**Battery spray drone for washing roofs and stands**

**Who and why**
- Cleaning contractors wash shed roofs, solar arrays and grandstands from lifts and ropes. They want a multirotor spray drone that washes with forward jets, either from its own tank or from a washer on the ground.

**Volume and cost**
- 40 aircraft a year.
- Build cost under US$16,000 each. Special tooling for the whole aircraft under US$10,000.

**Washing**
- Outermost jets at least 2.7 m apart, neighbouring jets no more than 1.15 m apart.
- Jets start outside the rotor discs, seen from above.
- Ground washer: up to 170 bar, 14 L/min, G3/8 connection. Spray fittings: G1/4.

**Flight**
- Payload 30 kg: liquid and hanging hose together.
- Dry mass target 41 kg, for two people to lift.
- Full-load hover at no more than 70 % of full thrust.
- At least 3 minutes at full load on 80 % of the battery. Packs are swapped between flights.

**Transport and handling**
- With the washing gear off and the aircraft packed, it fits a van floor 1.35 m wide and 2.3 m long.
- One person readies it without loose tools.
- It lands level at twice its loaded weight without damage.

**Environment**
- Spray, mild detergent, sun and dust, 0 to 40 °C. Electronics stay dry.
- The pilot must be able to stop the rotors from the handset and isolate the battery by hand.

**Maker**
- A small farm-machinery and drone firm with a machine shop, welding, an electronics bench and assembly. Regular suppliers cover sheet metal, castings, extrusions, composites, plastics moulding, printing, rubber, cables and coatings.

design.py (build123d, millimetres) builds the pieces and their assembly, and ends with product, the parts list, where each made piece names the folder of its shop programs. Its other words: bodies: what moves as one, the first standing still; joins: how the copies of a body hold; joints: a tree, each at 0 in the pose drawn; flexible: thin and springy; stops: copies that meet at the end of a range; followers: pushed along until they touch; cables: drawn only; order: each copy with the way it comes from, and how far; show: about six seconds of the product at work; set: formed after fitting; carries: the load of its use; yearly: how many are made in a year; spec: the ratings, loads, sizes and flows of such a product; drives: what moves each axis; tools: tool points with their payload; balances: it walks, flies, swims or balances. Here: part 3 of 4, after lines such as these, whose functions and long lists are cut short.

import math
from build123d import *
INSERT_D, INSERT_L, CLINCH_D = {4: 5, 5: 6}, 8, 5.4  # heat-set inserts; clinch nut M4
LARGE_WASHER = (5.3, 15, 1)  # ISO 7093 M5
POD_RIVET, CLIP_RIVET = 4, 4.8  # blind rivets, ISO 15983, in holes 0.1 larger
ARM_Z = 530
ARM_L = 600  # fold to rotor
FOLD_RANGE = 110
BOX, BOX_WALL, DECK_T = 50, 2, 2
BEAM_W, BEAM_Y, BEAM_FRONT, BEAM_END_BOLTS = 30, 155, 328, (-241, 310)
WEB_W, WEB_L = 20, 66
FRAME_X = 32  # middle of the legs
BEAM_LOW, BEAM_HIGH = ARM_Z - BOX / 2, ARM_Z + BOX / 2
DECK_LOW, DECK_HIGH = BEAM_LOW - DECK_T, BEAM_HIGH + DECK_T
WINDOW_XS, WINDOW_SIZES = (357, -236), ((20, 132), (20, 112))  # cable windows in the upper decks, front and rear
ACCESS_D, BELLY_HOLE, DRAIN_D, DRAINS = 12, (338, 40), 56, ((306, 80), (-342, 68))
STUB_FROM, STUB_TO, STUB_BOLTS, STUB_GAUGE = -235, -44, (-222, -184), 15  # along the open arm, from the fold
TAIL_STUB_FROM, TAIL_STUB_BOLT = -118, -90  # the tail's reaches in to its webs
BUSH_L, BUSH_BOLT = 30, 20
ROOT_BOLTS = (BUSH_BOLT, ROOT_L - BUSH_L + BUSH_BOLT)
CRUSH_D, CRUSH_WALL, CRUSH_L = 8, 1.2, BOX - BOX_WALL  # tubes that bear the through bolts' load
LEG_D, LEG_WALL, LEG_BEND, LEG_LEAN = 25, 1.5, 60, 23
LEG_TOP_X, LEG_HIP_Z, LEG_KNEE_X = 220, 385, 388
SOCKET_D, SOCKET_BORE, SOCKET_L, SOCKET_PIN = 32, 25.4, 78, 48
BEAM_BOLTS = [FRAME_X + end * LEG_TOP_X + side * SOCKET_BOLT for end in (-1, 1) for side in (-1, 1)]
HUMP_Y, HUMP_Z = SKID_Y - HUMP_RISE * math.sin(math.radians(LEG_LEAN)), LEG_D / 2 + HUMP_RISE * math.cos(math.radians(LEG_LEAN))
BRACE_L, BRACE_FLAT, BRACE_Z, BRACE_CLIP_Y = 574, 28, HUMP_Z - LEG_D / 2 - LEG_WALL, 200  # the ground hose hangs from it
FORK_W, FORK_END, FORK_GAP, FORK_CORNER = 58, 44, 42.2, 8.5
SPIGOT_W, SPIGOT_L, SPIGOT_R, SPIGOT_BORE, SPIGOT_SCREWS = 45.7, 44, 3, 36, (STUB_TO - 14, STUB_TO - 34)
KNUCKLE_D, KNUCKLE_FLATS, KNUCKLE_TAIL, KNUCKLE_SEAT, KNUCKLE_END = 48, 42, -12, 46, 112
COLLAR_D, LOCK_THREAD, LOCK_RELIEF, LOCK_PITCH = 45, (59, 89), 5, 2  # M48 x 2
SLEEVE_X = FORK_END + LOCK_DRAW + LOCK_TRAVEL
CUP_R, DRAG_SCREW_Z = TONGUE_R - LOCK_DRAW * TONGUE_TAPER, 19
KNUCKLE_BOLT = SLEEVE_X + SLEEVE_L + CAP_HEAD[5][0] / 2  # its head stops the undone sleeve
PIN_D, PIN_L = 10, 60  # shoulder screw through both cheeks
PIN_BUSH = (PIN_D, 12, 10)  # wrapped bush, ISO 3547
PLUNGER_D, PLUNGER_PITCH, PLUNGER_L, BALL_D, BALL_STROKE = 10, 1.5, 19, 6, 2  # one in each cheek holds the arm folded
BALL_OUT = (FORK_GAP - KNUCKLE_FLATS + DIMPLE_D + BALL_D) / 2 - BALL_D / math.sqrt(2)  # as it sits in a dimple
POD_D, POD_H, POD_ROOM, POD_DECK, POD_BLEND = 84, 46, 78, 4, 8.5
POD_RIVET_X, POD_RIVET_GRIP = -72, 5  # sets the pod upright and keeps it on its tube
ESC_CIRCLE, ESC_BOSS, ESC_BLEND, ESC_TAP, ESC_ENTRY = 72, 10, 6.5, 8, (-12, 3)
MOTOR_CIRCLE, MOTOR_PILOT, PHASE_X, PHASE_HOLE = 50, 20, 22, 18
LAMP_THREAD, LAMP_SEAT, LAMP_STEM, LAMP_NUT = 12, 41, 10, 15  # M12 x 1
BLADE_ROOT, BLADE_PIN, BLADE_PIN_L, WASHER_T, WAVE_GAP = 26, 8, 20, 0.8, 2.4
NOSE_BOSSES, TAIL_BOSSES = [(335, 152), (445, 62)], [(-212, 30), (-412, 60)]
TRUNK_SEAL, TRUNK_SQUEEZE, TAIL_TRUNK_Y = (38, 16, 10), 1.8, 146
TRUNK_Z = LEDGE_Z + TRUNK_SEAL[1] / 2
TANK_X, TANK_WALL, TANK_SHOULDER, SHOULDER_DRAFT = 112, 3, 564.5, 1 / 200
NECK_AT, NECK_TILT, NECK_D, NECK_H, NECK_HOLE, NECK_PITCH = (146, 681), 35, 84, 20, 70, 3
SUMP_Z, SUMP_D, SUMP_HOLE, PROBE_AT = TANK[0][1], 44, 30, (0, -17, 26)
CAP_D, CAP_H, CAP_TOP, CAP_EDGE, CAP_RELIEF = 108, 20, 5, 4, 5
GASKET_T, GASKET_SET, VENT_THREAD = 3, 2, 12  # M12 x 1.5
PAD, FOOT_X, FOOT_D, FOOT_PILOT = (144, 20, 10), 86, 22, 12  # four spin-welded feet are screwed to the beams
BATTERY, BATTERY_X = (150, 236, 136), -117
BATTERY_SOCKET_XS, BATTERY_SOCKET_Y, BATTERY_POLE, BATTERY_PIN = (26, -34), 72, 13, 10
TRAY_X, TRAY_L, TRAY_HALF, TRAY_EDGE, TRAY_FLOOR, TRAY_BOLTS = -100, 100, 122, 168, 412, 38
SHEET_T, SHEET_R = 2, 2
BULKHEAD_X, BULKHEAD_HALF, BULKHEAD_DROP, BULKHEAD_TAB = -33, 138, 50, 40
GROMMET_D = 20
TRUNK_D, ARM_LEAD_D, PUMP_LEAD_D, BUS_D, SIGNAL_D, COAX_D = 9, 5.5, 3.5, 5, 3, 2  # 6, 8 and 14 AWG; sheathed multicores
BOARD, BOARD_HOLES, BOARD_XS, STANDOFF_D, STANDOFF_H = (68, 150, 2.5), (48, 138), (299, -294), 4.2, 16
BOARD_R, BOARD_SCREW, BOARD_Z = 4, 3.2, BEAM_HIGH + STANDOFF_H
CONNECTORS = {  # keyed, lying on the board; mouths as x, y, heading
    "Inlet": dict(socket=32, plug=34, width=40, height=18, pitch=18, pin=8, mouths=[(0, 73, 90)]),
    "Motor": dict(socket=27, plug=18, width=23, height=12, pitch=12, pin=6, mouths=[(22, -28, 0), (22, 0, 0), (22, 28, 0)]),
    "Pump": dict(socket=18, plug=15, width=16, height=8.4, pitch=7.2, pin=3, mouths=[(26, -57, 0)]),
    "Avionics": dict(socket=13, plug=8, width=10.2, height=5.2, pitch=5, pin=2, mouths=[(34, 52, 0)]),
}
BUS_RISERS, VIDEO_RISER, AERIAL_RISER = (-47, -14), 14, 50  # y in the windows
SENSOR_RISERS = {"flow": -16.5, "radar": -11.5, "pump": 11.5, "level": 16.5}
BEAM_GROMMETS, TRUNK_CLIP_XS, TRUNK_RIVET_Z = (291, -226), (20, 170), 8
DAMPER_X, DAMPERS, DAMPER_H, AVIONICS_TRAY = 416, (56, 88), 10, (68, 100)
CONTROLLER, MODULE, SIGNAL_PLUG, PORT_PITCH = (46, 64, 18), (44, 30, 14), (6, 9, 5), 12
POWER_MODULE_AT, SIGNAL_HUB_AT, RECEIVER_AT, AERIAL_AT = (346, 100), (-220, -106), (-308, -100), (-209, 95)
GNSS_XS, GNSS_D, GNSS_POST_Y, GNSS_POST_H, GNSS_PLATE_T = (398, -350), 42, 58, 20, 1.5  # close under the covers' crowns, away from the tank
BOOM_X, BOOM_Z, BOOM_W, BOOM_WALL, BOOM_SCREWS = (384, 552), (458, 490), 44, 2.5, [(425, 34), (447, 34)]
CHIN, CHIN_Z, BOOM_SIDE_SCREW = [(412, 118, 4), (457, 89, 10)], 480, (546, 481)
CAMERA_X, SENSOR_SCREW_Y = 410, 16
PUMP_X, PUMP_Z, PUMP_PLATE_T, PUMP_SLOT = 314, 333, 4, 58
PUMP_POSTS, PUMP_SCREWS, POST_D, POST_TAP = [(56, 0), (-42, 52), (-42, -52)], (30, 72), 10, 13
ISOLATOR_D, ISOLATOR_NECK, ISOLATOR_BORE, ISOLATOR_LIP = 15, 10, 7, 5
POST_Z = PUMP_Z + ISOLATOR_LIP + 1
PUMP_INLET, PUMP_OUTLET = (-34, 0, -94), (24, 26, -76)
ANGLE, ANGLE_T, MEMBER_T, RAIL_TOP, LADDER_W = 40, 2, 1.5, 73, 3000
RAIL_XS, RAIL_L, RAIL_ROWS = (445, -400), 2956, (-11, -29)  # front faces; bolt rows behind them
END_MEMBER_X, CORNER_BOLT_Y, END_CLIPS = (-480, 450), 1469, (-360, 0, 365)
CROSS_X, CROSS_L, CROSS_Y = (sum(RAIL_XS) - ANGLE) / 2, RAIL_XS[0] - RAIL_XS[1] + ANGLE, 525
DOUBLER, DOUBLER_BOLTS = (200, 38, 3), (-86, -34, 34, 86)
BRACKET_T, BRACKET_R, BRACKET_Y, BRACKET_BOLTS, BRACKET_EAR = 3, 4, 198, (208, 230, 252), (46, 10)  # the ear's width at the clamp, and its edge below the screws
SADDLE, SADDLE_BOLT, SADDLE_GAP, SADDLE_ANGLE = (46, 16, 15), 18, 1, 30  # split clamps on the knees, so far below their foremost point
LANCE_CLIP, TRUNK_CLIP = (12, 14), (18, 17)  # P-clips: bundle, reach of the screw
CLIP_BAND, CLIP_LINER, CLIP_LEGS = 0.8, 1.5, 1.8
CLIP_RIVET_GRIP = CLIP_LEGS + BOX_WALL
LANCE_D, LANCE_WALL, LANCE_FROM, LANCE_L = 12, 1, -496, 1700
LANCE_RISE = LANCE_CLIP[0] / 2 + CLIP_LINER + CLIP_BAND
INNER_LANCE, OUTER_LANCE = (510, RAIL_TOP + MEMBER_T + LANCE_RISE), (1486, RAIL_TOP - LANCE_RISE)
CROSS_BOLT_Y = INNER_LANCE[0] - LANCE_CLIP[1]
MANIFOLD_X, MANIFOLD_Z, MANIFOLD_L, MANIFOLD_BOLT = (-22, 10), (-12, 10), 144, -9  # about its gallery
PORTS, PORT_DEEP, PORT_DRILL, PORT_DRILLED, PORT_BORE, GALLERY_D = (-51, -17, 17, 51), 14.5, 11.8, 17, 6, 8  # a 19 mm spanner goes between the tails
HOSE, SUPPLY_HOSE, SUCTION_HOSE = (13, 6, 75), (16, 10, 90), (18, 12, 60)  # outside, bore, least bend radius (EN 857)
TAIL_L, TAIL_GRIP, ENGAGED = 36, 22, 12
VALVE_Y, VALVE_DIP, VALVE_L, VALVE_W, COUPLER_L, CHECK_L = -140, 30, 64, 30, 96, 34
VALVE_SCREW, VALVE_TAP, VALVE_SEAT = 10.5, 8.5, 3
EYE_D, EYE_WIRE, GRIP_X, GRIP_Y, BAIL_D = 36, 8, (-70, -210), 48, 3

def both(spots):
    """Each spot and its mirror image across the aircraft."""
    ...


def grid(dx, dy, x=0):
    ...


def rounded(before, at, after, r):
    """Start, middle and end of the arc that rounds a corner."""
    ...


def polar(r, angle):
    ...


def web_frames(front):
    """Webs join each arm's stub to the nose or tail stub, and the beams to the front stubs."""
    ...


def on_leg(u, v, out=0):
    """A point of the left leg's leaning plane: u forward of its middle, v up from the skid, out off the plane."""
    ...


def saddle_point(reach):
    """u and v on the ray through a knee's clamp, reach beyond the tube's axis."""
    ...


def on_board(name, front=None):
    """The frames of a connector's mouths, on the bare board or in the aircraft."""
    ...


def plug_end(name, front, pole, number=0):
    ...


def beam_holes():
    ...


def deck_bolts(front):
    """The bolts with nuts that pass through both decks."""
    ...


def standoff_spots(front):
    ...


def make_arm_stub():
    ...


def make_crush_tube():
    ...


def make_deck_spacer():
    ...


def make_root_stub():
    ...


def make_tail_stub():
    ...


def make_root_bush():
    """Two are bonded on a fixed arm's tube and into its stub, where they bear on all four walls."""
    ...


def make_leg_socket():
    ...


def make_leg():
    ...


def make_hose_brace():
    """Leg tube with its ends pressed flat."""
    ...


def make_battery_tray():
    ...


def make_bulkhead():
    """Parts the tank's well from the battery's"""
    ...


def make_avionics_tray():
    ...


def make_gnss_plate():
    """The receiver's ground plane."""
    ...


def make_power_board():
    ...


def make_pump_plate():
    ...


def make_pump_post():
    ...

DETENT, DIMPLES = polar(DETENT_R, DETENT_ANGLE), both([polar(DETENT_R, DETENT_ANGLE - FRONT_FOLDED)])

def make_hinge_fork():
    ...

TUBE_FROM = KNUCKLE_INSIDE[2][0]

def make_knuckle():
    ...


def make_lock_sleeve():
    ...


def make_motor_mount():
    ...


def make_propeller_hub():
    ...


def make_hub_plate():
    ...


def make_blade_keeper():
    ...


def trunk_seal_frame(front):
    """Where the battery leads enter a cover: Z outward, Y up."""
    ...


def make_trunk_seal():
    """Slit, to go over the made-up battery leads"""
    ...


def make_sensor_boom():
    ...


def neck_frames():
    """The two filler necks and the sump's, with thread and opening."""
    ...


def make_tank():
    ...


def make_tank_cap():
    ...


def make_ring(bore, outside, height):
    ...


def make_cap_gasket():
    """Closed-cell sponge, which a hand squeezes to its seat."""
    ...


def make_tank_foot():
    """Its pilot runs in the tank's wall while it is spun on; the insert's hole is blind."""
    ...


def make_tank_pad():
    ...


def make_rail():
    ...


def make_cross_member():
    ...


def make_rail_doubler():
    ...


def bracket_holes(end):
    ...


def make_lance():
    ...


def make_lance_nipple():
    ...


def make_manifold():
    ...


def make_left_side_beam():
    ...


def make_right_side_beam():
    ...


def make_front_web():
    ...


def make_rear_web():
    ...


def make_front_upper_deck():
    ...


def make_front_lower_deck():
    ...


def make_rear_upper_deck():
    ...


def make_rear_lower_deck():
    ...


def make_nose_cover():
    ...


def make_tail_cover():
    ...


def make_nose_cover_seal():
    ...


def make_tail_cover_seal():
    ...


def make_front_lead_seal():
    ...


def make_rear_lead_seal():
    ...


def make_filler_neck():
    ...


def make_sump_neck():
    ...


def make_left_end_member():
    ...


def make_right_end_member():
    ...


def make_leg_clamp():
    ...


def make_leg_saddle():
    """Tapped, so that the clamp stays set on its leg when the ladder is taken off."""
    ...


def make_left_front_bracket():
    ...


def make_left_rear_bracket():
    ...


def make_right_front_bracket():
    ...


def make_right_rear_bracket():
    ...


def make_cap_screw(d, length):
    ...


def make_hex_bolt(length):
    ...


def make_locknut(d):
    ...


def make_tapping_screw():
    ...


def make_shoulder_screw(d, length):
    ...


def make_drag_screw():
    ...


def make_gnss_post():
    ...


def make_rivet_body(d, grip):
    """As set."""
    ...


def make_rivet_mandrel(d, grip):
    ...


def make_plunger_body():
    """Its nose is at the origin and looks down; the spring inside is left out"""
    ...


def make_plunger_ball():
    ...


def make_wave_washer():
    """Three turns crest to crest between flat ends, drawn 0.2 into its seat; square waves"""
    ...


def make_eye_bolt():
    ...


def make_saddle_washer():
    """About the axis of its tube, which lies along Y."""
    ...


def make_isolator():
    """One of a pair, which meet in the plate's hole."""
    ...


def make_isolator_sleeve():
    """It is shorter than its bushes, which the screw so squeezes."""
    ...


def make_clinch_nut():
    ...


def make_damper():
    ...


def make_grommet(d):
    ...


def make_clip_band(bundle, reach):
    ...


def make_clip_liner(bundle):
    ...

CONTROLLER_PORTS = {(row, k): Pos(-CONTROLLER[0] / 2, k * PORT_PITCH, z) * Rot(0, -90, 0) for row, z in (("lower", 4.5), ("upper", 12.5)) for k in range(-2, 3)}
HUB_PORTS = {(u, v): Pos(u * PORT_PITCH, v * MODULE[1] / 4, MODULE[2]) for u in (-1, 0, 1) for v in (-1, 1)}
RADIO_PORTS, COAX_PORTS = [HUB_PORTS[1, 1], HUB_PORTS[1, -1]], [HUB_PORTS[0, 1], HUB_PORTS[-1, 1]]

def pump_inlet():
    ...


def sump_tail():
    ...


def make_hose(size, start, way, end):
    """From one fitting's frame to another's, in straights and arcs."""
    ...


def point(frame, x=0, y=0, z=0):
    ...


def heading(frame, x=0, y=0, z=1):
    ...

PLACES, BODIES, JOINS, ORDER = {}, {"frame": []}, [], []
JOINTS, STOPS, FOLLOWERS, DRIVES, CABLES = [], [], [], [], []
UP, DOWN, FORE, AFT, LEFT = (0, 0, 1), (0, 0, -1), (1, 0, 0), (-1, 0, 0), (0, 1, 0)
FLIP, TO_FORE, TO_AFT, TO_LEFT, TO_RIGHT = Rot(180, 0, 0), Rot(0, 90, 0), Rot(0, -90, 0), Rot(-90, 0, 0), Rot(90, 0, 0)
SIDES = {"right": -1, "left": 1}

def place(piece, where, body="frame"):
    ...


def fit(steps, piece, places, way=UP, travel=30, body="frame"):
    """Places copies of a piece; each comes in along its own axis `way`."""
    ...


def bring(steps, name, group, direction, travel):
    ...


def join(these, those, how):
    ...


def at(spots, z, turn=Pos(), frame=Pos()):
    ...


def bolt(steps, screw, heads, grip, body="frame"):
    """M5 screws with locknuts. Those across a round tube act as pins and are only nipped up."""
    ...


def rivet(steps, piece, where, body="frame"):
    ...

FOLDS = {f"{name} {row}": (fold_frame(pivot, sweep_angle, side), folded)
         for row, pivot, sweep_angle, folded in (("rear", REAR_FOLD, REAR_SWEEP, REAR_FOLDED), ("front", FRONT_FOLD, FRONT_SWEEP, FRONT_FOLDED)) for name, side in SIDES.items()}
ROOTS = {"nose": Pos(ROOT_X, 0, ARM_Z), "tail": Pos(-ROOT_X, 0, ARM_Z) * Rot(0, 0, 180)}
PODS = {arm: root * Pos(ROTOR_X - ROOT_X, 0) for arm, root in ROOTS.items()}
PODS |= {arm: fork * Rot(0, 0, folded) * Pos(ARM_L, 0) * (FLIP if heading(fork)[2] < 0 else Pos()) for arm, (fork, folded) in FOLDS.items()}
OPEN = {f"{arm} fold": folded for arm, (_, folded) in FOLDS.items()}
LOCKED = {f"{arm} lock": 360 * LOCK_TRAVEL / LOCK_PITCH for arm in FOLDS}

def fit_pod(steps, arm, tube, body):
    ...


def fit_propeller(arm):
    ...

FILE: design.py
def fit_centre_frame():
    floor = []
    deck = fit(floor, "Front lower deck", Pos(0, 0, DECK_LOW))
    join(fit(floor, "Clinch nut M4", at(both(BOOM_SCREWS), BEAM_LOW)), deck, "press")
    join(fit(floor, "Belly grommet", Pos(BELLY_HOLE[0], 0, BEAM_LOW)), deck, "snap")
    posts = [(PUMP_X + x, y) for x, y in PUMP_POSTS]
    fit(floor, "Pump post", at(posts[:1], POST_Z), DOWN)
    fit(floor, "Screw M5x12", at(posts[:1], BEAM_LOW))
    join(fit(floor, "Deck spacer", at(posts[1:], BEAM_LOW)), deck, "glue")
    bring(ORDER, "front floor", floor, UP, 30)
    beams = [fit(ORDER, f"{name.title()} side beam", Pos(0, side * BEAM_Y, ARM_Z))[0] for name, side in SIDES.items()]
    join(fit(ORDER, "Grommet", at([(x, BEAM_W / 2 - BEAM_Y) for x in BEAM_GROMMETS], ARM_Z, TO_LEFT)), beams[:1], "snap")
    fit(ORDER, "Crush tube", at(both([(x, BEAM_Y) for x, _ in beam_holes()]), BEAM_HIGH - CRUSH_L), UP, 55)
    fit(ORDER, "Rear lower deck", Pos(0, 0, DECK_LOW), DOWN)
    fit(ORDER, "Aerial", at(both([AERIAL_AT]), DECK_LOW), DOWN)
    fit(ORDER, "Aerial nut", at(both([AERIAL_AT]), BEAM_LOW))
    members, stubs, tubes = {"Front": list(beams), "Rear": list(beams)}, {}, {}
    for arm, (fork, _) in FOLDS.items():
        stubs[arm] = fit(group := [], "Arm stub", fork)
        members["Front" if "front" in arm else "Rear"] += stubs[arm]
        fit(group, "Crush tube", at(both([(x, STUB_GAUGE) for x in STUB_BOLTS]), BOX / 2 - CRUSH_L, frame=fork), UP, 55)
        fit(group, "Hinge fork", fork, FORE, 50)
        fit(group, "Screw M5x12", [head for turn in (Pos(), FLIP) for head in at(both([(x, STUB_GAUGE) for x in SPIGOT_SCREWS]), BOX / 2, frame=fork * turn)])
        bring(ORDER, f"{arm} stub", group, UP, 60)
    join(beams, stubs["right rear"] + stubs["left rear"], "glue")
    for (arm, root), row in zip(ROOTS.items(), members):
        tubes[arm] = fit(group := [], "Fixed arm tube", root)
        bushes = [fit(group, "Root bush", root * Pos(x - BUSH_BOLT, 0), AFT, 160)[0] for x in ROOT_BOLTS[::-1]]
        stub = fit(group, "Root stub" if arm == "nose" else "Tail stub", root, AFT, 160)
        join(bushes * 2, tubes[arm] * 2 + stub * 2, "glue")
        bolt(group, "Screw M5x60", [root * Pos(ROOT_BOLTS[1], 0, BOX / 2)], BOX)
        if arm == "tail":
            fit(group, "Crush tube", root * Pos(TAIL_STUB_BOLT, 0, BOX / 2 - CRUSH_L), UP, 55)
        bring(ORDER, f"{arm} root", group, UP, 60)
        right, left = (stubs[f"{name} {row.lower()}"] for name in SIDES)
        neighbours = [right + stub, right + beams[:1], left + stub, left + beams[1:]] if arm == "nose" else [right + stub, left + stub]
        for frame, pair in zip(web_frames(arm == "nose"), neighbours):
            join((web := fit(group := [], f"{row} web", frame)) * 2, pair, "glue")
            fit(group, "Crush tube", frame * Pos(WEB_L / 2, 0, BOX / 2 - CRUSH_L), UP, 55)
            bring(ORDER, web[0].lower(), group, UP, 60)
            members[row] += web
        members[row] += stub
    for row in members:
        deck = fit(group := [], f"{row} upper deck", Pos(0, 0, BEAM_HIGH))
        join(fit(group, "Standoff", at(standoff_spots(row == "Front"), BEAM_HIGH), DOWN), deck, "press")
        if row == "Front":
            fit(group, "Damper", at(grid(*DAMPERS, DAMPER_X), DECK_HIGH))
            fit(group, "Locknut M4", at(grid(*DAMPERS, DAMPER_X), BEAM_HIGH, FLIP))
        bring(ORDER, f"{row.lower()} upper deck", group, UP, 30)
    bolt(ORDER, "Screw M5x65", at(deck_bolts(True) + deck_bolts(False), DECK_HIGH), DECK_HIGH - DECK_LOW)
    for end, names in members.items():  # epoxy takes the shear that would slip the bolts
        for level in ("upper", "lower"):
            join(names, [f"{end} {level} deck-1"], "glue")
    fit(ORDER, "Pump post", at(posts[1:], POST_Z), DOWN)
    fit(ORDER, "Screw M5x65", at(posts[1:], DECK_HIGH), UP, 70)
    hips = grid(2 * LEG_TOP_X, 2 * BEAM_Y, FRAME_X)
    fit(ORDER, "Leg socket", at(hips, DECK_LOW), DOWN)
    fit(ORDER, "Screw M5x65", at(both([(x, BEAM_Y) for x in BEAM_BOLTS]), DECK_HIGH), UP, 70)
    fit(ORDER, "Leg", [Pos(FRAME_X, 0) * Rot(0, 0, 180), Pos(FRAME_X, 0)], DOWN, 90)
    bolt(ORDER, "Screw M5x40", [Pos(x + math.copysign(SOCKET_D / 2, x), y, DECK_LOW - SOCKET_PIN) * (TO_FORE if x > 0 else TO_AFT) for x, y in hips], SOCKET_D)
    fit(ORDER, "Battery tray", Pos(TRAY_X, 0), DOWN)
    bolt(ORDER, "Screw M5x65", at(both([(TRAY_X - TRAY_BOLTS, BEAM_Y)]), BEAM_HIGH), BOX + SHEET_T)
    fit(ORDER, "Bulkhead", Pos(BULKHEAD_X, 0, BEAM_HIGH), UP, 60)
    bolt(ORDER, "Screw M5x65", at(both([(TRAY_X + TRAY_BOLTS, BEAM_Y)]), BEAM_HIGH + SHEET_T), BOX + 2 * SHEET_T)
    for x in TRUNK_CLIP_XS:
        clip = Location(Plane((x, BEAM_Y + BEAM_W / 2, ARM_Z + TRUNK_RIVET_Z - TRUNK_CLIP[1]), UP, LEFT))
        fit_clips(ORDER, "Lead", [clip])
        join(rivet(ORDER, "Clip rivet", clip * Pos(TRUNK_CLIP[1], 0, CLIP_LEGS)), beams[1:], "stake")
    join(fit(ORDER, "Tank pad", at(both([(TANK_X, BEAM_Y)]), BEAM_HIGH)), beams, "glue")
    for arm, tube in tubes.items():
        fit_pod(ORDER, arm, tube, "frame")


def fit_sensor_boom():
    radar, camera = Pos(BOOM_X[1], 0, sum(BOOM_Z) / 2) * TO_FORE, Pos(CAMERA_X, 0, BOOM_Z[0])
    fit(ORDER, "Sensor boom", Pos(), DOWN)
    fit(ORDER, "Screw M4x30", at(both(BOOM_SCREWS), CHIN_Z, FLIP), UP, 40)
    fit(ORDER, "Radar", radar)
    ORDER.append({"put": [place("Camera", camera), *[place("Camera lamp", where) for where in at(both([(13, 35)]), -16, TO_FORE, camera)]], "from": DOWN, "travel": 30})
    fit(ORDER, "Tapping screw", at(both([(0, SENSOR_SCREW_Y)]), 2.5, frame=radar) + at(both([(-16, SENSOR_SCREW_Y)]), -2.5, FLIP, camera))
    fit(ORDER, "Tapping screw", [Pos(BOOM_SIDE_SCREW[0], side * BOOM_W / 2, BOOM_SIDE_SCREW[1]) * turn for side, turn in ((-1, TO_RIGHT), (1, TO_LEFT))])


def fit_folding_arm(arm, number):
    (fork, folded), group, body = FOLDS[arm], [], f"{arm} arm"
    axis = fork * Rot(0, 0, folded)
    neighbour = arm.replace("rear", "front") if "rear" in arm else arm.replace("front", "rear")
    JOINTS.append(fold := {"name": f"{arm} fold", "type": "hinge", "on": "frame", "moves": body, "at": point(fork), "axis": heading(fork, *DOWN), "range": [folded - FOLD_RANGE, folded], "after": {f"{neighbour} fold": OPEN[f"{neighbour} fold"]}})
    JOINTS.append({"name": f"{arm} lock", "type": "screw", "on": body, "moves": f"{arm} sleeve", "at": point(axis, LOCK_THREAD[1]), "axis": heading(axis, *AFT), "pitch": LOCK_PITCH, "range": [0, LOCKED[f"{arm} lock"]], "after": {f"{arm} fold": folded}})
    knuckle = fit(group, "Knuckle", axis, body=body)
    join(fit(group, "Hinge bush", [axis * turn * Pos(0, 0, KNUCKLE_FLATS / 2 - PIN_BUSH[2]) for turn in (Pos(), FLIP)], body=body), knuckle, "press")
    sleeve = fit(group, "Lock sleeve", axis * Pos(SLEEVE_X, 0) * TO_FORE, UP, 60, f"{arm} sleeve")
    fit(group, "Drag screw", axis * Pos(SLEEVE_X + DRAG_SCREW_Z, 0, -KNUCKLE_D / 2) * FLIP, body=f"{arm} sleeve")
    tube = fit(group, "Folding arm tube", PODS[arm] * Pos(TUBE_FROM - ARM_L, 0), FORE, 75, body)
    join(tube, knuckle, "glue")
    screw = bolt(group, "Screw M5x55", [PODS[arm] * Pos(KNUCKLE_BOLT - ARM_L, 0, COLLAR_D / 2) * Rot(0, 0, 90)], COLLAR_D, body)
    fit_pod(group, arm, tube, body)
    bring(ORDER, body, group, heading(axis, *FORE), 55)
    foot = Pos(fork.position) * Pos(0, 0, -FORK_W / 2)
    fit(ORDER, "Washer M10", foot * Pos(0, 0, FORK_W))
    fit(ORDER, "Hinge pin", foot, UP, 80)
    fit(ORDER, "Locknut M8", foot * FLIP)
    for k, side in zip("ab", (1, -1)):
        nose, detent = fork * Pos(*DETENT, side * FORK_GAP / 2) * (Pos() if side > 0 else FLIP), f"{arm} detent {k}"
        ball = place("Plunger ball", nose * Pos(0, 0, BALL_D / 2 - BALL_OUT), detent)
        ORDER.append({"put": [place("Plunger body", nose), ball], "from": heading(nose), "travel": 30})
        JOINTS.append({"name": detent, "type": "slide", "on": "frame", "moves": detent, "at": point(nose), "axis": heading(nose), "range": [BALL_OUT - BALL_STROKE, BALL_OUT]})
        FOLLOWERS.append({"joint": detent, "between": [ball, *knuckle], "toward": -1})
        fold["holds_by"] = [ball, *knuckle]
    STOPS.extend({"joint": f"{arm} fold", "at": angle, "between": [*knuckle, f"Hinge fork-{number}"]} for angle in (folded - FOLD_RANGE, folded))
    STOPS.append({"joint": f"{arm} lock", "at": 0, "between": sleeve + screw})
    STOPS.append({"joint": f"{arm} lock", "at": LOCKED[f"{arm} lock"], "between": [*sleeve, f"Hinge fork-{number}"]})


BOARD_TOP = BOARD_Z + BOARD[2]
CONTROLLER_Z, GNSS_Z = DECK_HIGH + DAMPER_H + DECK_T, BOARD_Z + GNSS_POST_H + GNSS_PLATE_T
CONTROLLER_FRAME, HUB_FRAME, RADIO_FRAME = Pos(DAMPER_X, 0, CONTROLLER_Z), Pos(*SIGNAL_HUB_AT, DECK_HIGH) * Rot(0, 0, 90), Pos(*RECEIVER_AT, DECK_HIGH)
BATTERY_PLUGS = [Pos(BATTERY_X + x, BATTERY_SOCKET_Y, TRUNK_Z) * Rot(0, 0, -90) for x in BATTERY_SOCKET_XS]
PUMP, PUMP_TOP = Pos(PUMP_X, 0, PUMP_Z), PUMP_Z + 105
LEVEL_SENSOR = Pos(TANK_X, 0, SUMP_Z - NECK_H) * FLIP * Pos(PROBE_AT) * TO_RIGHT


def fit_electrics():
    # Plugs hold by their sprung contacts and pull out by hand ("press"); modules stick on adhesive pads ("glue")
    decks = {True: ["Front upper deck-1"], False: ["Rear upper deck-1"]}
    for front, x, window, row in zip(decks, BOARD_XS, WINDOW_XS, ("Front", "Rear")):
        join(fit(ORDER, f"{row} lead seal", Pos(window, 0, DECK_HIGH)), decks[front], "glue")
        board = fit(group := [], "Power board", Pos(x, 0, BOARD_Z))
        sockets = {name: fit(group, f"{name} socket", on_board(name, front)) for name in CONNECTORS}
        bring(ORDER, f"{row.lower()} board", group, UP, 30)
        fit(ORDER, "Screw M3x6", at(grid(*BOARD_HOLES, x), BOARD_TOP))
        for name, these in sockets.items():  # the rear board's small sockets are spare, and capped
            join(these, board, "solder")
            join(fit(ORDER, f"{name} {'plug' if front or name in ('Inlet', 'Motor') else 'cap'}", on_board(name, front), FORE, 18), these, "press")
    tray = fit(ORDER, "Avionics tray", Pos(DAMPER_X, 0, DECK_HIGH + DAMPER_H))
    fit(ORDER, "Locknut M4", at(grid(*DAMPERS, DAMPER_X), CONTROLLER_Z))
    join(fit(ORDER, "Power module", Pos(*POWER_MODULE_AT, DECK_HIGH) * Rot(0, 0, 90)), decks[True], "glue")
    for piece, frame, base, ports in (("Flight controller", CONTROLLER_FRAME, tray, CONTROLLER_PORTS.values()), ("Signal hub", HUB_FRAME, decks[False], HUB_PORTS.values()), ("Radio receiver", RADIO_FRAME, decks[False], RADIO_PORTS)):
        join(unit := fit(ORDER, piece, frame), base, "glue")
        join(fit(ORDER, "Signal plug", [frame * port for port in ports], UP, 12), unit, "press")
    join(fit(ORDER, "Coax plug", [RADIO_FRAME * port for port in COAX_PORTS]), unit, "press")
    for x in GNSS_XS:
        fit(ORDER, "GNSS post", at(both([(x, GNSS_POST_Y)]), BOARD_Z))
        plate = fit(ORDER, "GNSS plate", Pos(x, 0, BOARD_Z + GNSS_POST_H))
        fit(ORDER, "Screw M3x6", at(both([(x, GNSS_POST_Y)]), GNSS_Z))
        join(fit(ORDER, "GNSS receiver", Pos(x, 0, GNSS_Z)), plate, "glue")
    for front, piece, bosses in zip(decks, ("Nose cover", "Tail cover"), (NOSE_BOSSES, TAIL_BOSSES)):
        join(seal := fit(ORDER, f"{piece} seal", Pos(0, 0, DECK_HIGH)), decks[front], "glue")
        join(fit(ORDER, "Trunk seal", trunk_seal_frame(front), LEFT), seal, "glue")
        cover = fit(group := [], piece, Pos())
        join(fit(group, "Insert M4", at(both(bosses), DECK_HIGH, FLIP)), cover, "press")
        bring(ORDER, piece.lower(), group, UP, 160)
        fit(ORDER, "Screw M4x10", at(both(bosses), BEAM_HIGH, FLIP), UP, 70)

def fit_tank_and_pump():
    """Gives the frames at which hoses end."""
    pump, tank, home = [], [], Pos(TANK_X, 0)
    pump.append({"put": [place("Pump motor", PUMP), place("Pump head", PUMP), place("Unloader knob", PUMP * Pos(86, 0, -66) * TO_FORE)]})
    join(["Unloader knob-1"], ["Pump head-1"], "press")  # it turns with its spindle to set the pressure
    fit(pump, "Pump plate", PUMP * Pos(0, 0, -PUMP_PLATE_T), FORE, 110)
    fit(pump, "Screw M5x12", at(grid(*PUMP_SCREWS), -PUMP_PLATE_T, FLIP, PUMP))
    fit(pump, "Isolator", at(PUMP_POSTS, 0, frame=PUMP) + at(PUMP_POSTS, -PUMP_PLATE_T, FLIP, PUMP))
    fit(pump, "Isolator sleeve", at(PUMP_POSTS, 0, frame=PUMP))
    inlet, outlet = PUMP * pump_inlet(), PUMP * Pos(PUMP_OUTLET) * TO_LEFT
    fit(pump, "Flow meter", inlet)
    fit(pump, "Hose tail", outlet)
    bring(ORDER, "pump", pump, DOWN, 110)
    fit(ORDER, "Large washer M5", seats := at(PUMP_POSTS, 1 - PUMP_PLATE_T - ISOLATOR_LIP, FLIP, PUMP))
    fit(ORDER, "Screw M5x25", [seat * Pos(0, 0, LARGE_WASHER[2]) for seat in seats])
    shell = fit(tank, "Tank", home)
    for frame, d, _ in neck_frames():
        join(fit(tank, "Filler neck" if d == NECK_D else "Sump neck", home * frame), shell, "weld")
    feet = grid(2 * FOOT_X, 2 * BEAM_Y, TANK_X)
    for where in at(feet, BEAM_HIGH):
        join(foot := fit(tank, "Tank foot", where, DOWN), shell, "weld")
        join(fit(tank, "Insert M5", where * FLIP), foot, "press")
    *fillers, sump = [home * frame * Pos(0, 0, NECK_H) for frame, _, _ in neck_frames()]
    for neck in fillers:
        fit(tank, "Cap gasket", neck)
        fit(tank, "Tank cap", neck * Pos(0, 0, GASKET_SET))
        fit(tank, "Vent plug", neck * Pos(0, 0, GASKET_SET + CAP_TOP))
    fit(tank, "Sump strainer", sump)
    fit(tank, "Level sensor", LEVEL_SENSOR)
    bring(ORDER, "tank", tank, UP, 520)
    fit(ORDER, "Large washer M5", at(feet, BEAM_LOW, FLIP))
    fit(ORDER, "Screw M5x60", at(feet, BEAM_LOW - LARGE_WASHER[2], FLIP), UP, 70)
    join(fit(ORDER, "Signal plug", LEVEL_SENSOR * Pos(0, 0, 14)), ["Level sensor-1"], "press")
    battery = fit(ORDER, "Battery", Pos(BATTERY_X, 0, TRAY_FLOOR), UP, 310)
    ORDER.append({"put": [place("Battery strap", Pos(BATTERY_X, -104, TRAY_FLOOR)), place("Battery strap", Pos(BATTERY_X, 104, TRAY_FLOOR))], "in_place": "wound"})
    join(["Battery strap-1", "Battery strap-2"], battery, "tie")  # closed by hook and loop
    join(["Battery strap-1", "Battery strap-2"], ["Battery tray-1"], "tie")
    for plug in BATTERY_PLUGS:  # each swings out over the beam, and the battery lifts out
        unit = [place("Battery plug", plug), *[place("Battery contact", where) for where in at(both([(0, BATTERY_POLE)]), 0, frame=plug)]]
        ORDER.append({"put": unit, "from": heading(plug, *AFT), "travel": 32})
        join(unit, battery, "press")  # sprung contacts
    return {"sump": ("Sump strainer-1", sump * sump_tail()), "inlet": ("Flow meter-1", inlet * Pos(0, 0, 16)), "outlet": ("Hose tail-1", outlet * IN_TAIL)}


def fit_clips(steps, kind, places, held=()):
    """Each is opened and closed round what it holds."""
    for where in places:
        steps.append({"put": [place(f"{kind} clip", where), liner := place(f"{kind} clip liner", where)], "in_place": "opened"})
        join(held, [liner], "clamp")


IN_TAIL = Pos(0, 0, TAIL_L - TAIL_GRIP)


def fit_ladder():
    """Gives the frames at which hoses end."""
    ladder, ends, top = [], {}, RAIL_TOP + MEMBER_T
    fit(ladder, "Rail", Pos(RAIL_XS[0], 0, RAIL_TOP))
    fit(ladder, "Right end member", Pos(0, -LADDER_W / 2, top), UP, 50)
    fit(ladder, "Rail", Pos(RAIL_XS[1], 0, RAIL_TOP), DOWN, 50)
    fit(ladder, "Left end member", Pos(0, LADDER_W / 2, top), UP, 50)
    rows = sorted(x + row for x in RAIL_XS for row in RAIL_ROWS)
    fit(ladder, "Cross member", [Pos(CROSS_X, -CROSS_Y, top) * Rot(0, 0, 180), Pos(CROSS_X, CROSS_Y, top)], UP, 50)
    bolt(ladder, "Bolt M5x12", at(both([(x, CORNER_BOLT_Y) for x in rows] + [(x, CROSS_BOLT_Y) for x in rows[1:3]]), top), ANGLE_T + MEMBER_T)
    fit(ladder, "Rail doubler", [Pos(x, 0, RAIL_TOP) for x in RAIL_XS])
    stack, seat = ANGLE_T + DOUBLER[2], RAIL_TOP + DOUBLER[2]
    bolt(ladder, "Bolt M5x12", at([(x, y) for x in rows for y in DOUBLER_BOLTS if x > 0 or abs(y) > MANIFOLD_L / 2], seat), stack)
    manifold = Pos(rows[0] - MANIFOLD_BOLT, 0, seat - MANIFOLD_Z[0])
    fit(fittings := [], "Manifold", manifold)
    check = manifold * Pos(0, MANIFOLD_L / 2) * TO_LEFT * Rot(0, 0, 30)
    fit(fittings, "Check valve", check)
    ports = {name: manifold * Pos(MANIFOLD_X[0], y) * TO_AFT for name, y in zip(("left outer", "left inner", "right inner", "right outer"), PORTS)}
    for name, port in (ports | {"feed": manifold * Pos(0, -MANIFOLD_L / 2) * TO_RIGHT * Rot(0, 0, 30), "pump": check * Pos(0, 0, CHECK_L)}).items():
        ends[f"{name} port"] = (*fit(fittings, "Hose tail", port), port * IN_TAIL)
    bring(ladder, "manifold", fittings, UP, 30)
    bolt(ladder, "Screw M5x35", at([(rows[0], y) for y in DOUBLER_BOLTS[1:3]], seat + (high := MANIFOLD_Z[1] - MANIFOLD_Z[0])), stack + high)
    for name, side in SIDES.items():
        for row, (y, z), xs in (("inner", INNER_LANCE, (rows[0], CROSS_X, rows[3])), ("outer", OUTER_LANCE, END_CLIPS)):
            clips = at([(x, side * y) for x in xs], top, Rot(0, 0, -90 * side)) if row == "inner" else at([(x, side * y) for x in xs], RAIL_TOP, Rot(0, 0, -90 * side) * FLIP)
            tip, tail = Pos(LANCE_FROM + LANCE_L, side * y, z) * TO_FORE, Pos(LANCE_FROM, side * y, z) * TO_AFT
            lance = fit(group := [], "Lance", Pos(LANCE_FROM, side * y, z))
            join(fit(group, "Lance nipple", [end * Rot(0, 0, 30) for end in (tip, tail)]), lance, "weld")
            fit_clips(group, "Lance", clips, lance)
            bring(ladder, f"{name} {row} lance", group, heading(clips[0]), 50)
            for x, clip in zip(xs, clips):
                grip = CLIP_LEGS + MEMBER_T + ANGLE_T * (x in rows)
                head = clip * Pos(LANCE_CLIP[1], 0, CLIP_LEGS) if row == "inner" else clip * Pos(LANCE_CLIP[1], 0, -MEMBER_T) * FLIP
                bolt(ladder, "Bolt M5x16", [head * Rot(0, 0, 90)], grip)
            coupler = fit(ladder, "Nozzle coupler", tip)
            join(fit(ladder, "Nozzle", tip * Pos(0, 0, 26) * Rot(0, 0, 90)), coupler, "snap")
            ends[f"{name} {row} lance"] = (*fit(ladder, "Swivel tail", tail), tail * IN_TAIL)
    bring(ORDER, "ladder", ladder, DOWN, 120)
    for leg, (name, side) in enumerate(SIDES.items(), 1):
        for row, end in (("front", 1), ("rear", -1)):
            centre, aside, out = (Vector(p.X, side * p.Y, p.Z) for (u, v), w in ((saddle_point(0), 0), (saddle_point(1), 0), (saddle_point(0), 1)) for p in [on_leg(end * u, v, w)])
            clamp = Location(Plane(centre, aside - centre, out - centre))
            join(fit(ORDER, "Leg saddle", clamp * FLIP) + fit(ORDER, "Leg clamp", clamp), [f"Leg-{leg}"], "clamp")
            fit(ORDER, f"{name.title()} {row} bracket", Pos(), (0, -side, 0 if end > 0 else 2), 90)
            bolt(ORDER, "Screw M5x40", at([(-SADDLE_BOLT, 0), (SADDLE_BOLT, 0)], SADDLE[2], frame=clamp), 2 * SADDLE[2] + BRACKET_T)
            bolt(ORDER, "Bolt M5x12", at([(x, side * y) for x, y in bracket_holes(end)], RAIL_TOP + BRACKET_T * (end < 0)), ANGLE_T + BRACKET_T)
    return ends


BRACE = Pos(FRAME_X, 0, BRACE_Z)
HOSE_CLIP = BRACE * Pos(0, BRACE_CLIP_Y + LANCE_CLIP[1], LEG_D / 2) * Rot(0, 0, -90)


def fit_supply_valve():
    """It is screwed to a brace between the skids, whose eye takes the ground hose's pull under the centre of thrust. Gives the frames at which hoses end."""
    seats = at([(0, VALVE_Y + side * VALVE_SCREW) for side in (-1, 1)], 0, Rot(0, VALVE_DIP, 0), BRACE)
    valve = BRACE * Rot(0, VALVE_DIP, 0) * Pos(0, VALVE_Y, (LEG_D + VALVE_W) / 2 + VALVE_SEAT)
    fit(group := [], "Hose brace", BRACE)
    fit(group, "Eye bolt", BRACE * Pos(0, 0, -LEG_D / 2) * Rot(0, 0, math.degrees(math.atan2(GRIP_Y, GRIP_X[0] - FRAME_X))) * FLIP, UP, 40)
    fit(group, "Locknut M6", BRACE * Pos(0, 0, LEG_D / 2))
    fit(group, "Saddle washer", seats)
    group.append({"put": (unit := [place("Valve body", valve), place("Valve lever", valve * Rot(0, 0, -90), "valve lever")]), "from": heading(valve), "travel": 30})
    fit(group, "Screw M5x35", [seat * Pos(0, 0, -LEG_D / 2) * FLIP for seat in seats], UP, 40)
    inlet, outlet = valve * Pos(VALVE_L / 2, 0) * TO_FORE, valve * Pos(-VALVE_L / 2, 0) * TO_AFT
    fit(group, "Supply coupler", inlet)
    ends = {"supply": (*fit(group, "Supply tail", inlet * Pos(0, 0, COUPLER_L)), inlet * Pos(0, 0, COUPLER_L) * IN_TAIL), "valve": (*fit(group, "Valve tail", outlet), outlet * IN_TAIL)}
    bring(ORDER, "supply valve", group, DOWN, 120)
    for head in at(both([(FRAME_X, HUMP_Y)]), HUMP_Z + LEG_D / 2):
        bolt(ORDER, "Screw M5x35", [head], LEG_D + 2 * LEG_WALL)
    JOINTS.append({"name": "valve", "type": "hinge", "on": "frame", "moves": "valve lever", "at": point(valve), "axis": heading(valve), "range": [0, 90], "holds_by": unit})
    return ends


fit_centre_frame()
for fork_number, folding_arm in enumerate(FOLDS, 1):
    fit_folding_arm(folding_arm, fork_number)
fit_sensor_boom()
fit_electrics()
HOSE_ENDS = fit_tank_and_pump() | fit_ladder() | fit_supply_valve()
HOSE_ENDS["ground"] = (None, Location(Plane((-1450, -1070, SUPPLY_HOSE[0] / 2 + 1), z_dir=(1, 2, 0))))  # it runs on to the ground pump and is cut off here
HOSES = {
    "Right outer hose": (HOSE, "right outer port", [135, (-725, -40, 108), (-730, -420, 40), (-700, -1145, 52), (-685, -1420, 58), 95], "right outer lance"),
    "Right inner hose": (HOSE, "right inner port", [105, (-650, -170, 92), (-735, -500, 80), (-640, -548, 80), 45], "right inner lance"),
    "Left outer hose": (HOSE, "left outer port", [22, (-600, -51, 50), (-700, 110, 40), (-726, 420, 50), (-700, 1145, 52), (-685, 1420, 58), 95], "left outer lance"),
    "Left inner hose": (HOSE, "left inner port", [25, (-570, -10, 50), (-625, 150, 55), (-660, 420, 78), 75], "left inner lance"),
    "Feed hose": (HOSE, "valve", [45, (-240, -185, 105), 85], "feed port"),
    "Pump hose": (HOSE, "outlet", [100, (400, *point(HOSE_CLIP, z=LANCE_RISE)[1:]), (-150, *point(HOSE_CLIP, z=LANCE_RISE)[1:]), 84], "pump port"),
    "Suction hose": (SUCTION_HOSE, "sump", [30, 30], "inlet"),
    "Supply hose": (SUPPLY_HOSE, "supply", [50, (306, -62, 9), (257, GRIP_Y, 9), (-330, GRIP_Y, 9), (-560, -40, 9), (-876, -250, 9), (-1130, -540, 9), 200], "ground"),
}
for hose_name, (_, hose_start, _, hose_end) in HOSES.items():  # pressure hoses come with their tails crimped on, and go in with them
    ORDER.append({"put": [hose_copy := place(hose_name, Pos())], "in_place": "threaded"})
    JOINS.extend([hose_copy, HOSE_ENDS[end][0], "crimp"] for end in (hose_start, hose_end) if HOSE_ENDS[end][0])
for barb in ("sump", "inlet"):
    ORDER.append({"put": [ear_clamp := place("Ear clamp", HOSE_ENDS[barb][1] * Pos(0, 0, 6))], "in_place": "threaded"})
    JOINS.append([ear_clamp, "Suction hose-1", "crimp"])
fit_clips(ORDER, "Lance", [HOSE_CLIP], ["Pump hose-1"])
bolt(ORDER, "Screw M5x35", [HOSE_CLIP * Pos(LANCE_CLIP[1], 0, CLIP_LEGS)], CLIP_LEGS + LEG_D)
ORDER.append({"put": [place("Hose grip", Pos())], "in_place": "tied"})
JOINS.extend([["Hose grip-1", "Supply hose-1", "clamp"], ["Hose grip-1", "Eye bolt-1", "linked"]])
for pod_name in PODS:
    fit_propeller(pod_name)


def laid_hose(name):
    size, start, way, end = HOSES[name]
    return make_hose(size, HOSE_ENDS[start][1], way, HOSE_ENDS[end][1])


# Cables

RED, BLACK, GREY = "red rubber", "black rubber", "grey rubber"
LEAD_BEND, LEAD_ASIDE, LEAD_PITCH = 3.25, 10, 5  # diameters; beside hinge pin and cross bolts; one above the other
FOLD_LOOP = 28  # the leads bend freely so far to each side of a fold
SLACK_FROM, SLACK_WAVES, SLACK_PITCH, SLACK_SWING = 200, 7, 36, 26  # 70 mm of slack lies in waves in each folded arm; opening takes up 45
TWIST_PITCH, TWIST_R, TWIST_Y = 120, 3.9, 11  # the nose and tail arms' pairs, which run under the compasses
TRUNK_RISE, TRUNK_ARCH = (10, 38), 200  # where the front lead starts to climb from its plug, and how high; y of its crest
POLES_OF_A_PLUG = {1: RED, -1: BLACK}


def lead(d, finish, corners, body="frame", fold=0):
    """A cable that rounds each corner; the corner numbered `fold` is an arm's fold, where it passes to the frame."""
    corners = [Vector(corner) for corner in corners]
    ways = [(b - a).normalized() for a, b in zip(corners, corners[1:])]
    run = [(body, corners[0], ways[0])]
    for k, (corner, a, b) in enumerate(zip(corners[1:], ways, ways[1:]), 1):
        if k == fold:
            run += [(body, corner - a * FOLD_LOOP, a), (body := "frame", corner + b * FOLD_LOOP, b)]
        elif a.get_angle(b) > 0.5:
            start, crest, end = rounded(corner - a, corner, corner + b, LEAD_BEND * (ARM_LEAD_D if k < fold else d))
            run += [(body, start, a), *[(body, crest, (a + b).normalized())] * (a.get_angle(b) > 46), (body, end, b)]
    run.append((body, corners[-1], ways[-1]))
    CABLES.append({"d": d, "finish": finish, "through": [[on, tuple(spot), tuple(way)] for on, spot, way in run]})


def arch(start, end, top):
    """Up from one place, across and down onto another."""
    return [start, (*start[:2], top), (*end[:2], top), end]


def twisted(start, end, pole):
    """One lead of a twisted pair along X, by quarter turns; the pair passes the cross bolts on their left."""
    count = round(4 * abs(end - start) / TWIST_PITCH)
    turns = [polar(pole * TWIST_R, 90 * (count - k)) for k in range(count + 1)]
    return [(start + (end - start) * k / count, TWIST_Y * (k > 0) + y, ARM_Z + z) for k, (y, z) in enumerate(turns)]


def to_controller(y, low, *port):
    """Up through the front window and into a plug of the flight controller."""
    port = CONTROLLER_FRAME * CONTROLLER_PORTS[port]
    return [(WINDOW_XS[0], y, low), (WINDOW_XS[0], y, port.position.Z), point(port, z=SIGNAL_PLUG[2] + 8), point(port, z=SIGNAL_PLUG[2])]


def to_module(y, low, top, port):
    """Up through the rear window, over the other leads and down into a plug."""
    return arch((WINDOW_XS[1], y, low), point(port, z=SIGNAL_PLUG[2]), top)


def wire_arm(arm):
    """Plus and minus are twisted together; in the folding arms they are drawn one above the other"""
    pod, body = PODS[arm], f"{arm} arm" if arm in FOLDS else "frame"
    front, side = arm == "nose" or "front" in arm, SIDES.get(arm.split()[0], 0)
    for y in (-5.6, 0, 5.6):
        lead(ARM_LEAD_D, BLACK, [point(pod, ESC_ENTRY[1], y, 4), point(pod, PHASE_X, y, 4), point(pod, PHASE_X, y, POD_H / 2)], body)
    for pole, finish in POLES_OF_A_PLUG.items():
        lead(1.5, finish, [point(pod, x, 2 * pole, -3) for x in (ESC_ENTRY[1], LAMP_SEAT - LAMP_STEM)], body)
    for pole in (1, -1, 0):
        plug, riser, fold = plug_end("Motor", front, pole, side + 1), WINDOW_XS[not front], 0
        if side:
            (fork, folded), z = FOLDS[arm], ARM_Z + side * pole * LEAD_PITCH
            fork = Pos(0, 0, z - ARM_Z) * fork
            waves = [(SLACK_FROM + k * SLACK_PITCH, SLACK_SWING * (-1) ** k * (1 if k % (SLACK_WAVES - 1) else 0.75)) for k in range(SLACK_WAVES)]
            in_arm = [(ARM_L + ESC_ENTRY[0], 0), (waves[-1][0] + SLACK_PITCH, 0), *waves[::-1], (SLACK_FROM - SLACK_PITCH, 0), (KNUCKLE_END, LEAD_ASIDE)]
            run = [point(fork * Rot(0, 0, folded), *spot) for spot in in_arm]
            fold = len(run)
            run += [point(fork, *spot) for spot in ((-LEAD_ASIDE * math.tan(math.radians(folded / 2)), LEAD_ASIDE), (STUB_TO - SPIGOT_L, 0), (STUB_FROM + 8, 0))]
        else:
            ends, z = (point(pod, ESC_ENTRY[0])[0], riser + (30 if front else -40)), ARM_Z + LEAD_PITCH * (1 if pole else -1)
            run = twisted(*ends, pole) if pole else [(x, -0.7 * LEAD_ASIDE, z) for x in ends]
        if pole:
            run += [(riser, plug[1], z), (riser, *plug[1:]), plug]
        elif front:
            run += to_controller(plug[1], z, "lower", 2 * side)
        else:
            top, port = {-1: (587, (1, 1)), 0: (598, (0, 1)), 1: (610, (0, -1))}[side]
            run += to_module(plug[1], z, top, HUB_FRAME * HUB_PORTS[port])
        lead(ARM_LEAD_D if pole else SIGNAL_D, POLES_OF_A_PLUG.get(pole, GREY), run, body, fold)


def wire_supply():
    """Two made-up leads leave the battery to the left and cross, so that each has the free length to pull its plug and lay it aside.
    The rear plug's arches over the other and is clipped along the beam to the front board; the front plug's turns aft to the rear board."""
    lane = BEAM_Y + BEAM_W / 2 + CLIP_BAND + CLIP_LINER + TRUNK_CLIP[0] / 2
    for pole, finish in POLES_OF_A_PLUG.items():
        (x, *_), (board_x, y, z) = start, end = point(BATTERY_PLUGS[1], -30, pole * BATTERY_POLE), plug_end("Inlet", True, pole)
        low, wide = ARM_Z + TRUNK_RIVET_Z - TRUNK_CLIP[1] + pole * TRUNK_D / 2, 218 - 2 * pole
        over = [(x, start[1] + TRUNK_RISE[0], TRUNK_Z), (x, TRUNK_ARCH - pole * TRUNK_D, TRUNK_Z + TRUNK_RISE[1])]
        lead(TRUNK_D, finish, [start, *over, (x + 125, lane, low), (board_x - 80, lane, low), (board_x, wide, TRUNK_Z), (board_x, y + 46, TRUNK_Z), (board_x, y + 10, z), end])
        (x, *_), (board_x, y, z) = start, end = point(BATTERY_PLUGS[0], -30, pole * BATTERY_POLE), plug_end("Inlet", False, pole)
        wide = TAIL_TRUNK_Y + pole * CONNECTORS["Inlet"]["pitch"] / 2
        lead(TRUNK_D, finish, [start, (x, wide, TRUNK_Z), (-215, wide, TRUNK_Z), (-247, wide, z), (board_x, wide, z), end])
        _, y, z = plug = plug_end("Pump", True, pole)
        drop = (BELLY_HOLE[0] - 9, 4 * pole - 4)
        lead(PUMP_LEAD_D, finish, [plug, (WINDOW_XS[0], y, z), (WINDOW_XS[0], y, 540), (drop[0] + 4 * pole, y, 540), (*drop, ARM_Z + 4 * pole), (*drop, PUMP_TOP)])
        _, y, z = plug = plug_end("Avionics", True, pole)
        x, face = POWER_MODULE_AT[0] + 6 - 2.5 * pole, POWER_MODULE_AT[1] - MODULE[0] / 2
        lead(2, finish, [plug, (x, y, z), (x, face - 6, DECK_HIGH + 9), (x, face, DECK_HIGH + 9)])


def through_beam(z):
    """Aft through the right beam, outside its crush tubes, and in again between the rear decks."""
    lane, (front, rear) = -BEAM_Y - 8.5, BEAM_GROMMETS
    return [(front, -110, z), (front, lane, z), (rear, lane, z), (rear, -125, z), (-216, -105, z), (-216, -62, z)]


def wire_sensors():
    into = lambda *port: to_controller(0, 0, *port)[2:]
    x, y, z = POWER_MODULE_AT[0] + 8, POWER_MODULE_AT[1] - 12, DECK_HIGH + MODULE[2]
    lead(4, GREY, [(x, y, z), (x, y, z + 14), (x + 14, 40, z + 14), *into("upper", 2)])
    x, z = GNSS_XS[0] - GNSS_D / 2, GNSS_Z + 9
    lead(SIGNAL_D, GREY, [(x, 0, z), (x - 12, 0, z), (x - 12, *into("upper", 0)[1][1:]), into("upper", 0)[1]])
    lead(SIGNAL_D, GREY, [(GNSS_XS[1] + GNSS_D / 2, 0, z), (BOARD_XS[1], 0, z), *to_module(0, 0, z, HUB_FRAME * HUB_PORTS[-1, -1])[2:]])
    lead(BUS_D, GREY, [*to_controller(BUS_RISERS[0], ARM_Z - 3, "upper", -2)[::-1], *through_beam(ARM_Z - 3), *to_module(BUS_RISERS[1], 514, 593, HUB_FRAME * HUB_PORTS[1, -1])])
    lead(SIGNAL_D, GREY, arch(*(point(port, z=SIGNAL_PLUG[2]) for port in (RADIO_FRAME * RADIO_PORTS[1], HUB_FRAME * HUB_PORTS[-1, 1])), 588))  # the pilot's commands
    for side, top, port in zip((-1, 1), (587, 612), COAX_PORTS):
        aerial = (AERIAL_AT[0], side * AERIAL_AT[1])
        lead(COAX_D, BLACK, [(*aerial, DECK_LOW + 10), (*aerial, 546), (aerial[0], side * AERIAL_RISER, 546), *to_module(side * AERIAL_RISER, 546, top, RADIO_FRAME * port)])
    boom, belly = sum(BOOM_Z) / 2, lambda x, y, low, high=518: [(BELLY_HOLE[0] + x, y, low), (BELLY_HOLE[0] + x, y, high)]
    lead(SIGNAL_D, BLACK, [(CAMERA_X, 0, BOOM_Z[0]), (CAMERA_X, 0, boom - 5), (BOOM_X[0], 13, boom - 5), *belly(-1, 0, boom - 5, 543), (310, -8, 543), *through_beam(ARM_Z + 3), (-224, -35, ARM_Z + 3), (-224, 0, ARM_Z + 3),
                           *to_module(VIDEO_RISER, ARM_Z + 3, 606, RADIO_FRAME * RADIO_PORTS[0])])  # video, straight to the radio
    lead(SIGNAL_D, BLACK, [(BOOM_X[1], 0, boom), (BOOM_X[1] - 30, 0, boom), (BOOM_X[0], -11, boom), *belly(-2, -6, boom), *to_controller(SENSOR_RISERS["radar"], 518, "lower", -1)])
    lead(SIGNAL_D, BLACK, [*belly(-2, 6, PUMP_TOP), *to_controller(SENSOR_RISERS["pump"], 518, "lower", 1)])
    meter, probe = Vector(point(PUMP * pump_inlet(), 0, 20, 8)), Vector(point(LEVEL_SENSOR, z=14 + SIGNAL_PLUG[2]))
    lead(SIGNAL_D, BLACK, [meter, (meter.X, 70, meter.Z), (meter.X, 70, 476), (310, 66, 476), (310, -18, 476), *belly(-1, -13, 476), *to_controller(SENSOR_RISERS["flow"], 518, "upper", -1)])
    lead(SIGNAL_D, BLACK, [probe, (probe.X, 70, probe.Z), (meter.X - 5, 70, probe.Z + 30), (meter.X - 5, 70, 486), (meter.X + 20, 66, 486), *belly(-1, 13, 486), *to_controller(SENSOR_RISERS["level"], 518, "upper", 1)])


for pod_name in PODS:
    wire_arm(pod_name)
wire_supply()
wire_sensors()


def copies(piece, shape):
    return [where * shape for where in PLACES[piece]]


def thread(male, d, pitch, start, end, frame=Pos()):
    """A thread along the frame's Z."""
    return {"male": male, "d": d, "pitch": pitch, "from": point(frame, z=start), "to": point(frame, z=end)}


if __name__ == "__main__":
    assembly = Compound(children=[
        *copies("Left side beam", make_left_side_beam()),  # Left side beam
        *copies("Right side beam", make_right_side_beam()),  # Right side beam
        *copies("Front upper deck", make_front_upper_deck()),  # Front upper deck
        *copies("Front lower deck", make_front_lower_deck()),  # Front lower deck
        *copies("Rear upper deck", make_rear_upper_deck()),  # Rear upper deck
        *copies("Rear lower deck", make_rear_lower_deck()),  # Rear lower deck
        *copies("Arm stub", make_arm_stub()),  # Arm stub
        *copies("Crush tube", make_crush_tube()),  # Crush tube
        *copies("Deck spacer", make_deck_spacer()),  # Deck spacer
        *copies("Root stub", make_root_stub()),  # Root stub
        *copies("Tail stub", make_tail_stub()),  # Tail stub
        *copies("Front web", make_front_web()),  # Front web
        *copies("Rear web", make_rear_web()),  # Rear web
        *copies("Root bush", make_root_bush()),  # Root bush
        *copies("Leg socket", make_leg_socket()),  # Leg socket
        *copies("Leg", make_leg()),  # Leg
        *copies("Hose brace", make_hose_brace()),  # Hose brace
        *copies("Leg clamp", make_leg_clamp()),  # Leg clamp
        *copies("Leg saddle", make_leg_saddle()),  # Leg saddle
        *copies("Battery tray", make_battery_tray()),  # Battery tray
        *copies("Bulkhead", make_bulkhead()),  # Bulkhead
        *copies("Avionics tray", make_avionics_tray()),  # Avionics tray
        *copies("GNSS plate", make_gnss_plate()),  # GNSS plate
        *copies("Power board", make_power_board()),  # Power board
        *copies("Pump plate", make_pump_plate()),  # Pump plate
        *copies("Pump post", make_pump_post()),  # Pump post
        *copies("Hinge fork", make_hinge_fork()),  # Hinge fork
        *copies("Knuckle", make_knuckle()),  # Knuckle
        *copies("Lock sleeve", make_lock_sleeve()),  # Lock sleeve
        *copies("Motor mount", make_motor_mount()),  # Motor mount
        *copies("Propeller hub", make_propeller_hub()),  # Propeller hub
        *copies("Hub plate", make_hub_plate()),  # Hub plate
        *copies("Blade keeper", make_blade_keeper()),  # Blade keeper
        *copies("Nose cover", make_nose_cover()),  # Nose cover
        *copies("Tail cover", make_tail_cover()),  # Tail cover
        *copies("Nose cover seal", make_nose_cover_seal()),  # Nose cover seal
        *copies("Tail cover seal", make_tail_cover_seal()),  # Tail cover seal
        *copies("Front lead seal", make_front_lead_seal()),  # Front lead seal
        *copies("Rear lead seal", make_rear_lead_seal()),  # Rear lead seal
        *copies("Trunk seal", make_trunk_seal()),  # Trunk seal
        *copies("Sensor boom", make_sensor_boom()),  # Sensor boom
        *copies("Tank", make_tank()),  # Tank
        *copies("Filler neck", make_filler_neck()),  # Filler neck
        *copies("Sump neck", make_sump_neck()),  # Sump neck
        *copies("Tank foot", make_tank_foot()),  # Tank foot
        *copies("Tank cap", make_tank_cap()),  # Tank cap
        *copies("Cap gasket", make_cap_gasket()),  # Cap gasket
        *copies("Tank pad", make_tank_pad()),  # Tank pad
        *copies("Rail", make_rail()),  # Rail
        *copies("Left end member", make_left_end_member()),  # Left end member
        *copies("Right end member", make_right_end_member()),  # Right end member
        *copies("Cross member", make_cross_member()),  # Cross member
        *copies("Rail doubler", make_rail_doubler()),  # Rail doubler
        *copies("Left front bracket", make_left_front_bracket()),  # Left front bracket
        *copies("Left rear bracket", make_left_rear_bracket()),  # Left rear bracket
        *copies("Right front bracket", make_right_front_bracket()),  # Right front bracket
        *copies("Right rear bracket", make_right_rear_bracket()),  # Right rear bracket
        *copies("Lance", make_lance()),  # Lance
        *copies("Lance nipple", make_lance_nipple()),  # Lance nipple
        *copies("Manifold", make_manifold()),  # Manifold
        *copies("Screw M3x6", make_cap_screw(3, 6)),  # Screw M3x6
        *copies("Screw M3x10", make_cap_screw(3, 10)),  # Screw M3x10
        *copies("Screw M4x10", make_cap_screw(4, 10)),  # Screw M4x10
        *copies("Screw M4x20", make_cap_screw(4, 20)),  # Screw M4x20
        *copies("Screw M4x30", make_cap_screw(4, 30)),  # Screw M4x30
        *copies("Screw M4x40", make_cap_screw(4, 40)),  # Screw M4x40
        *copies("Screw M5x12", make_cap_screw(5, 12)),  # Screw M5x12
        *copies("Screw M5x25", make_cap_screw(5, 25)),  # Screw M5x25
        *copies("Screw M5x35", make_cap_screw(5, 35)),  # Screw M5x35
        *copies("Screw M5x40", make_cap_screw(5, 40)),  # Screw M5x40
        *copies("Screw M5x55", make_cap_screw(5, 55)),  # Screw M5x55
        *copies("Screw M5x60", make_cap_screw(5, 60)),  # Screw M5x60
        *copies("Screw M5x65", make_cap_screw(5, 65)),  # Screw M5x65
        *copies("Bolt M5x12", make_hex_bolt(12)),  # Bolt M5x12
        *copies("Bolt M5x16", make_hex_bolt(16)),  # Bolt M5x16
        *copies("Locknut M4", make_locknut(4)),  # Locknut M4
        *copies("Locknut M5", make_locknut(5)),  # Locknut M5
        *copies("Locknut M6", make_locknut(6)),  # Locknut M6
        *copies("Locknut M8", make_locknut(8)),  # Locknut M8
        *copies("Tapping screw", make_tapping_screw()),  # Tapping screw
        *copies("Insert M4", make_ring(4, INSERT_D[4], -INSERT_L)),  # Insert M4
        *copies("Insert M5", make_ring(5, INSERT_D[5], -INSERT_L)),  # Insert M5
        *copies("Clinch nut M4", make_clinch_nut()),  # Clinch nut M4
        *copies("Pod rivet", make_rivet_body(POD_RIVET, POD_RIVET_GRIP)),  # Pod rivet
        *copies("Pod rivet mandrel", make_rivet_mandrel(POD_RIVET, POD_RIVET_GRIP)),  # Pod rivet mandrel
        *copies("Clip rivet", make_rivet_body(CLIP_RIVET, CLIP_RIVET_GRIP)),  # Clip rivet
        *copies("Clip rivet mandrel", make_rivet_mandrel(CLIP_RIVET, CLIP_RIVET_GRIP)),  # Clip rivet mandrel
        *copies("Blade pin", make_shoulder_screw(BLADE_PIN, BLADE_PIN_L)),  # Blade pin
        *copies("Hinge pin", make_shoulder_screw(PIN_D, PIN_L)),  # Hinge pin
        *copies("Drag screw", make_drag_screw()),  # Drag screw
        *copies("Plunger body", make_plunger_body()),  # Plunger body
        *copies("Plunger ball", make_plunger_ball()),  # Plunger ball
        *copies("Eye bolt", make_eye_bolt()),  # Eye bolt
        *copies("Washer M10", make_ring(10.5, 20, PIN_L - FORK_W)),  # Washer M10
        *copies("Large washer M5", make_ring(*LARGE_WASHER)),  # Large washer M5
        *copies("Saddle washer", make_saddle_washer()),  # Saddle washer
        *copies("Wave washer", make_wave_washer()),  # Wave washer
        *copies("Blade washer", make_ring(8.4, 16, WASHER_T)),  # Blade washer
        *copies("Hinge bush", make_ring(PIN_D, PIN_BUSH[1] + 0.05, PIN_BUSH[2])),  # Hinge bush
        *copies("Standoff", make_ring(3, STANDOFF_D, STANDOFF_H)),  # Standoff
        *copies("GNSS post", make_gnss_post()),  # GNSS post
        *copies("Damper", make_damper()),  # Damper
        *copies("Isolator", make_isolator()),  # Isolator
        *copies("Isolator sleeve", make_isolator_sleeve()),  # Isolator sleeve
        *copies("Belly grommet", make_grommet(BELLY_HOLE[1])),  # Belly grommet
        *copies("Ear clamp", make_ring(SUCTION_HOSE[0] - 0.8, SUCTION_HOSE[0] + 0.4, 7)),  # Ear clamp

        *copies("Grommet", make_grommet(GROMMET_D)),  # Grommet
        *copies("Lance clip", make_clip_band(*LANCE_CLIP)),  # Lance clip
        *copies("Lance clip liner", make_clip_liner(LANCE_CLIP[0])),  # Lance clip liner
        *copies("Lead clip", make_clip_band(*TRUNK_CLIP)),  # Lead clip
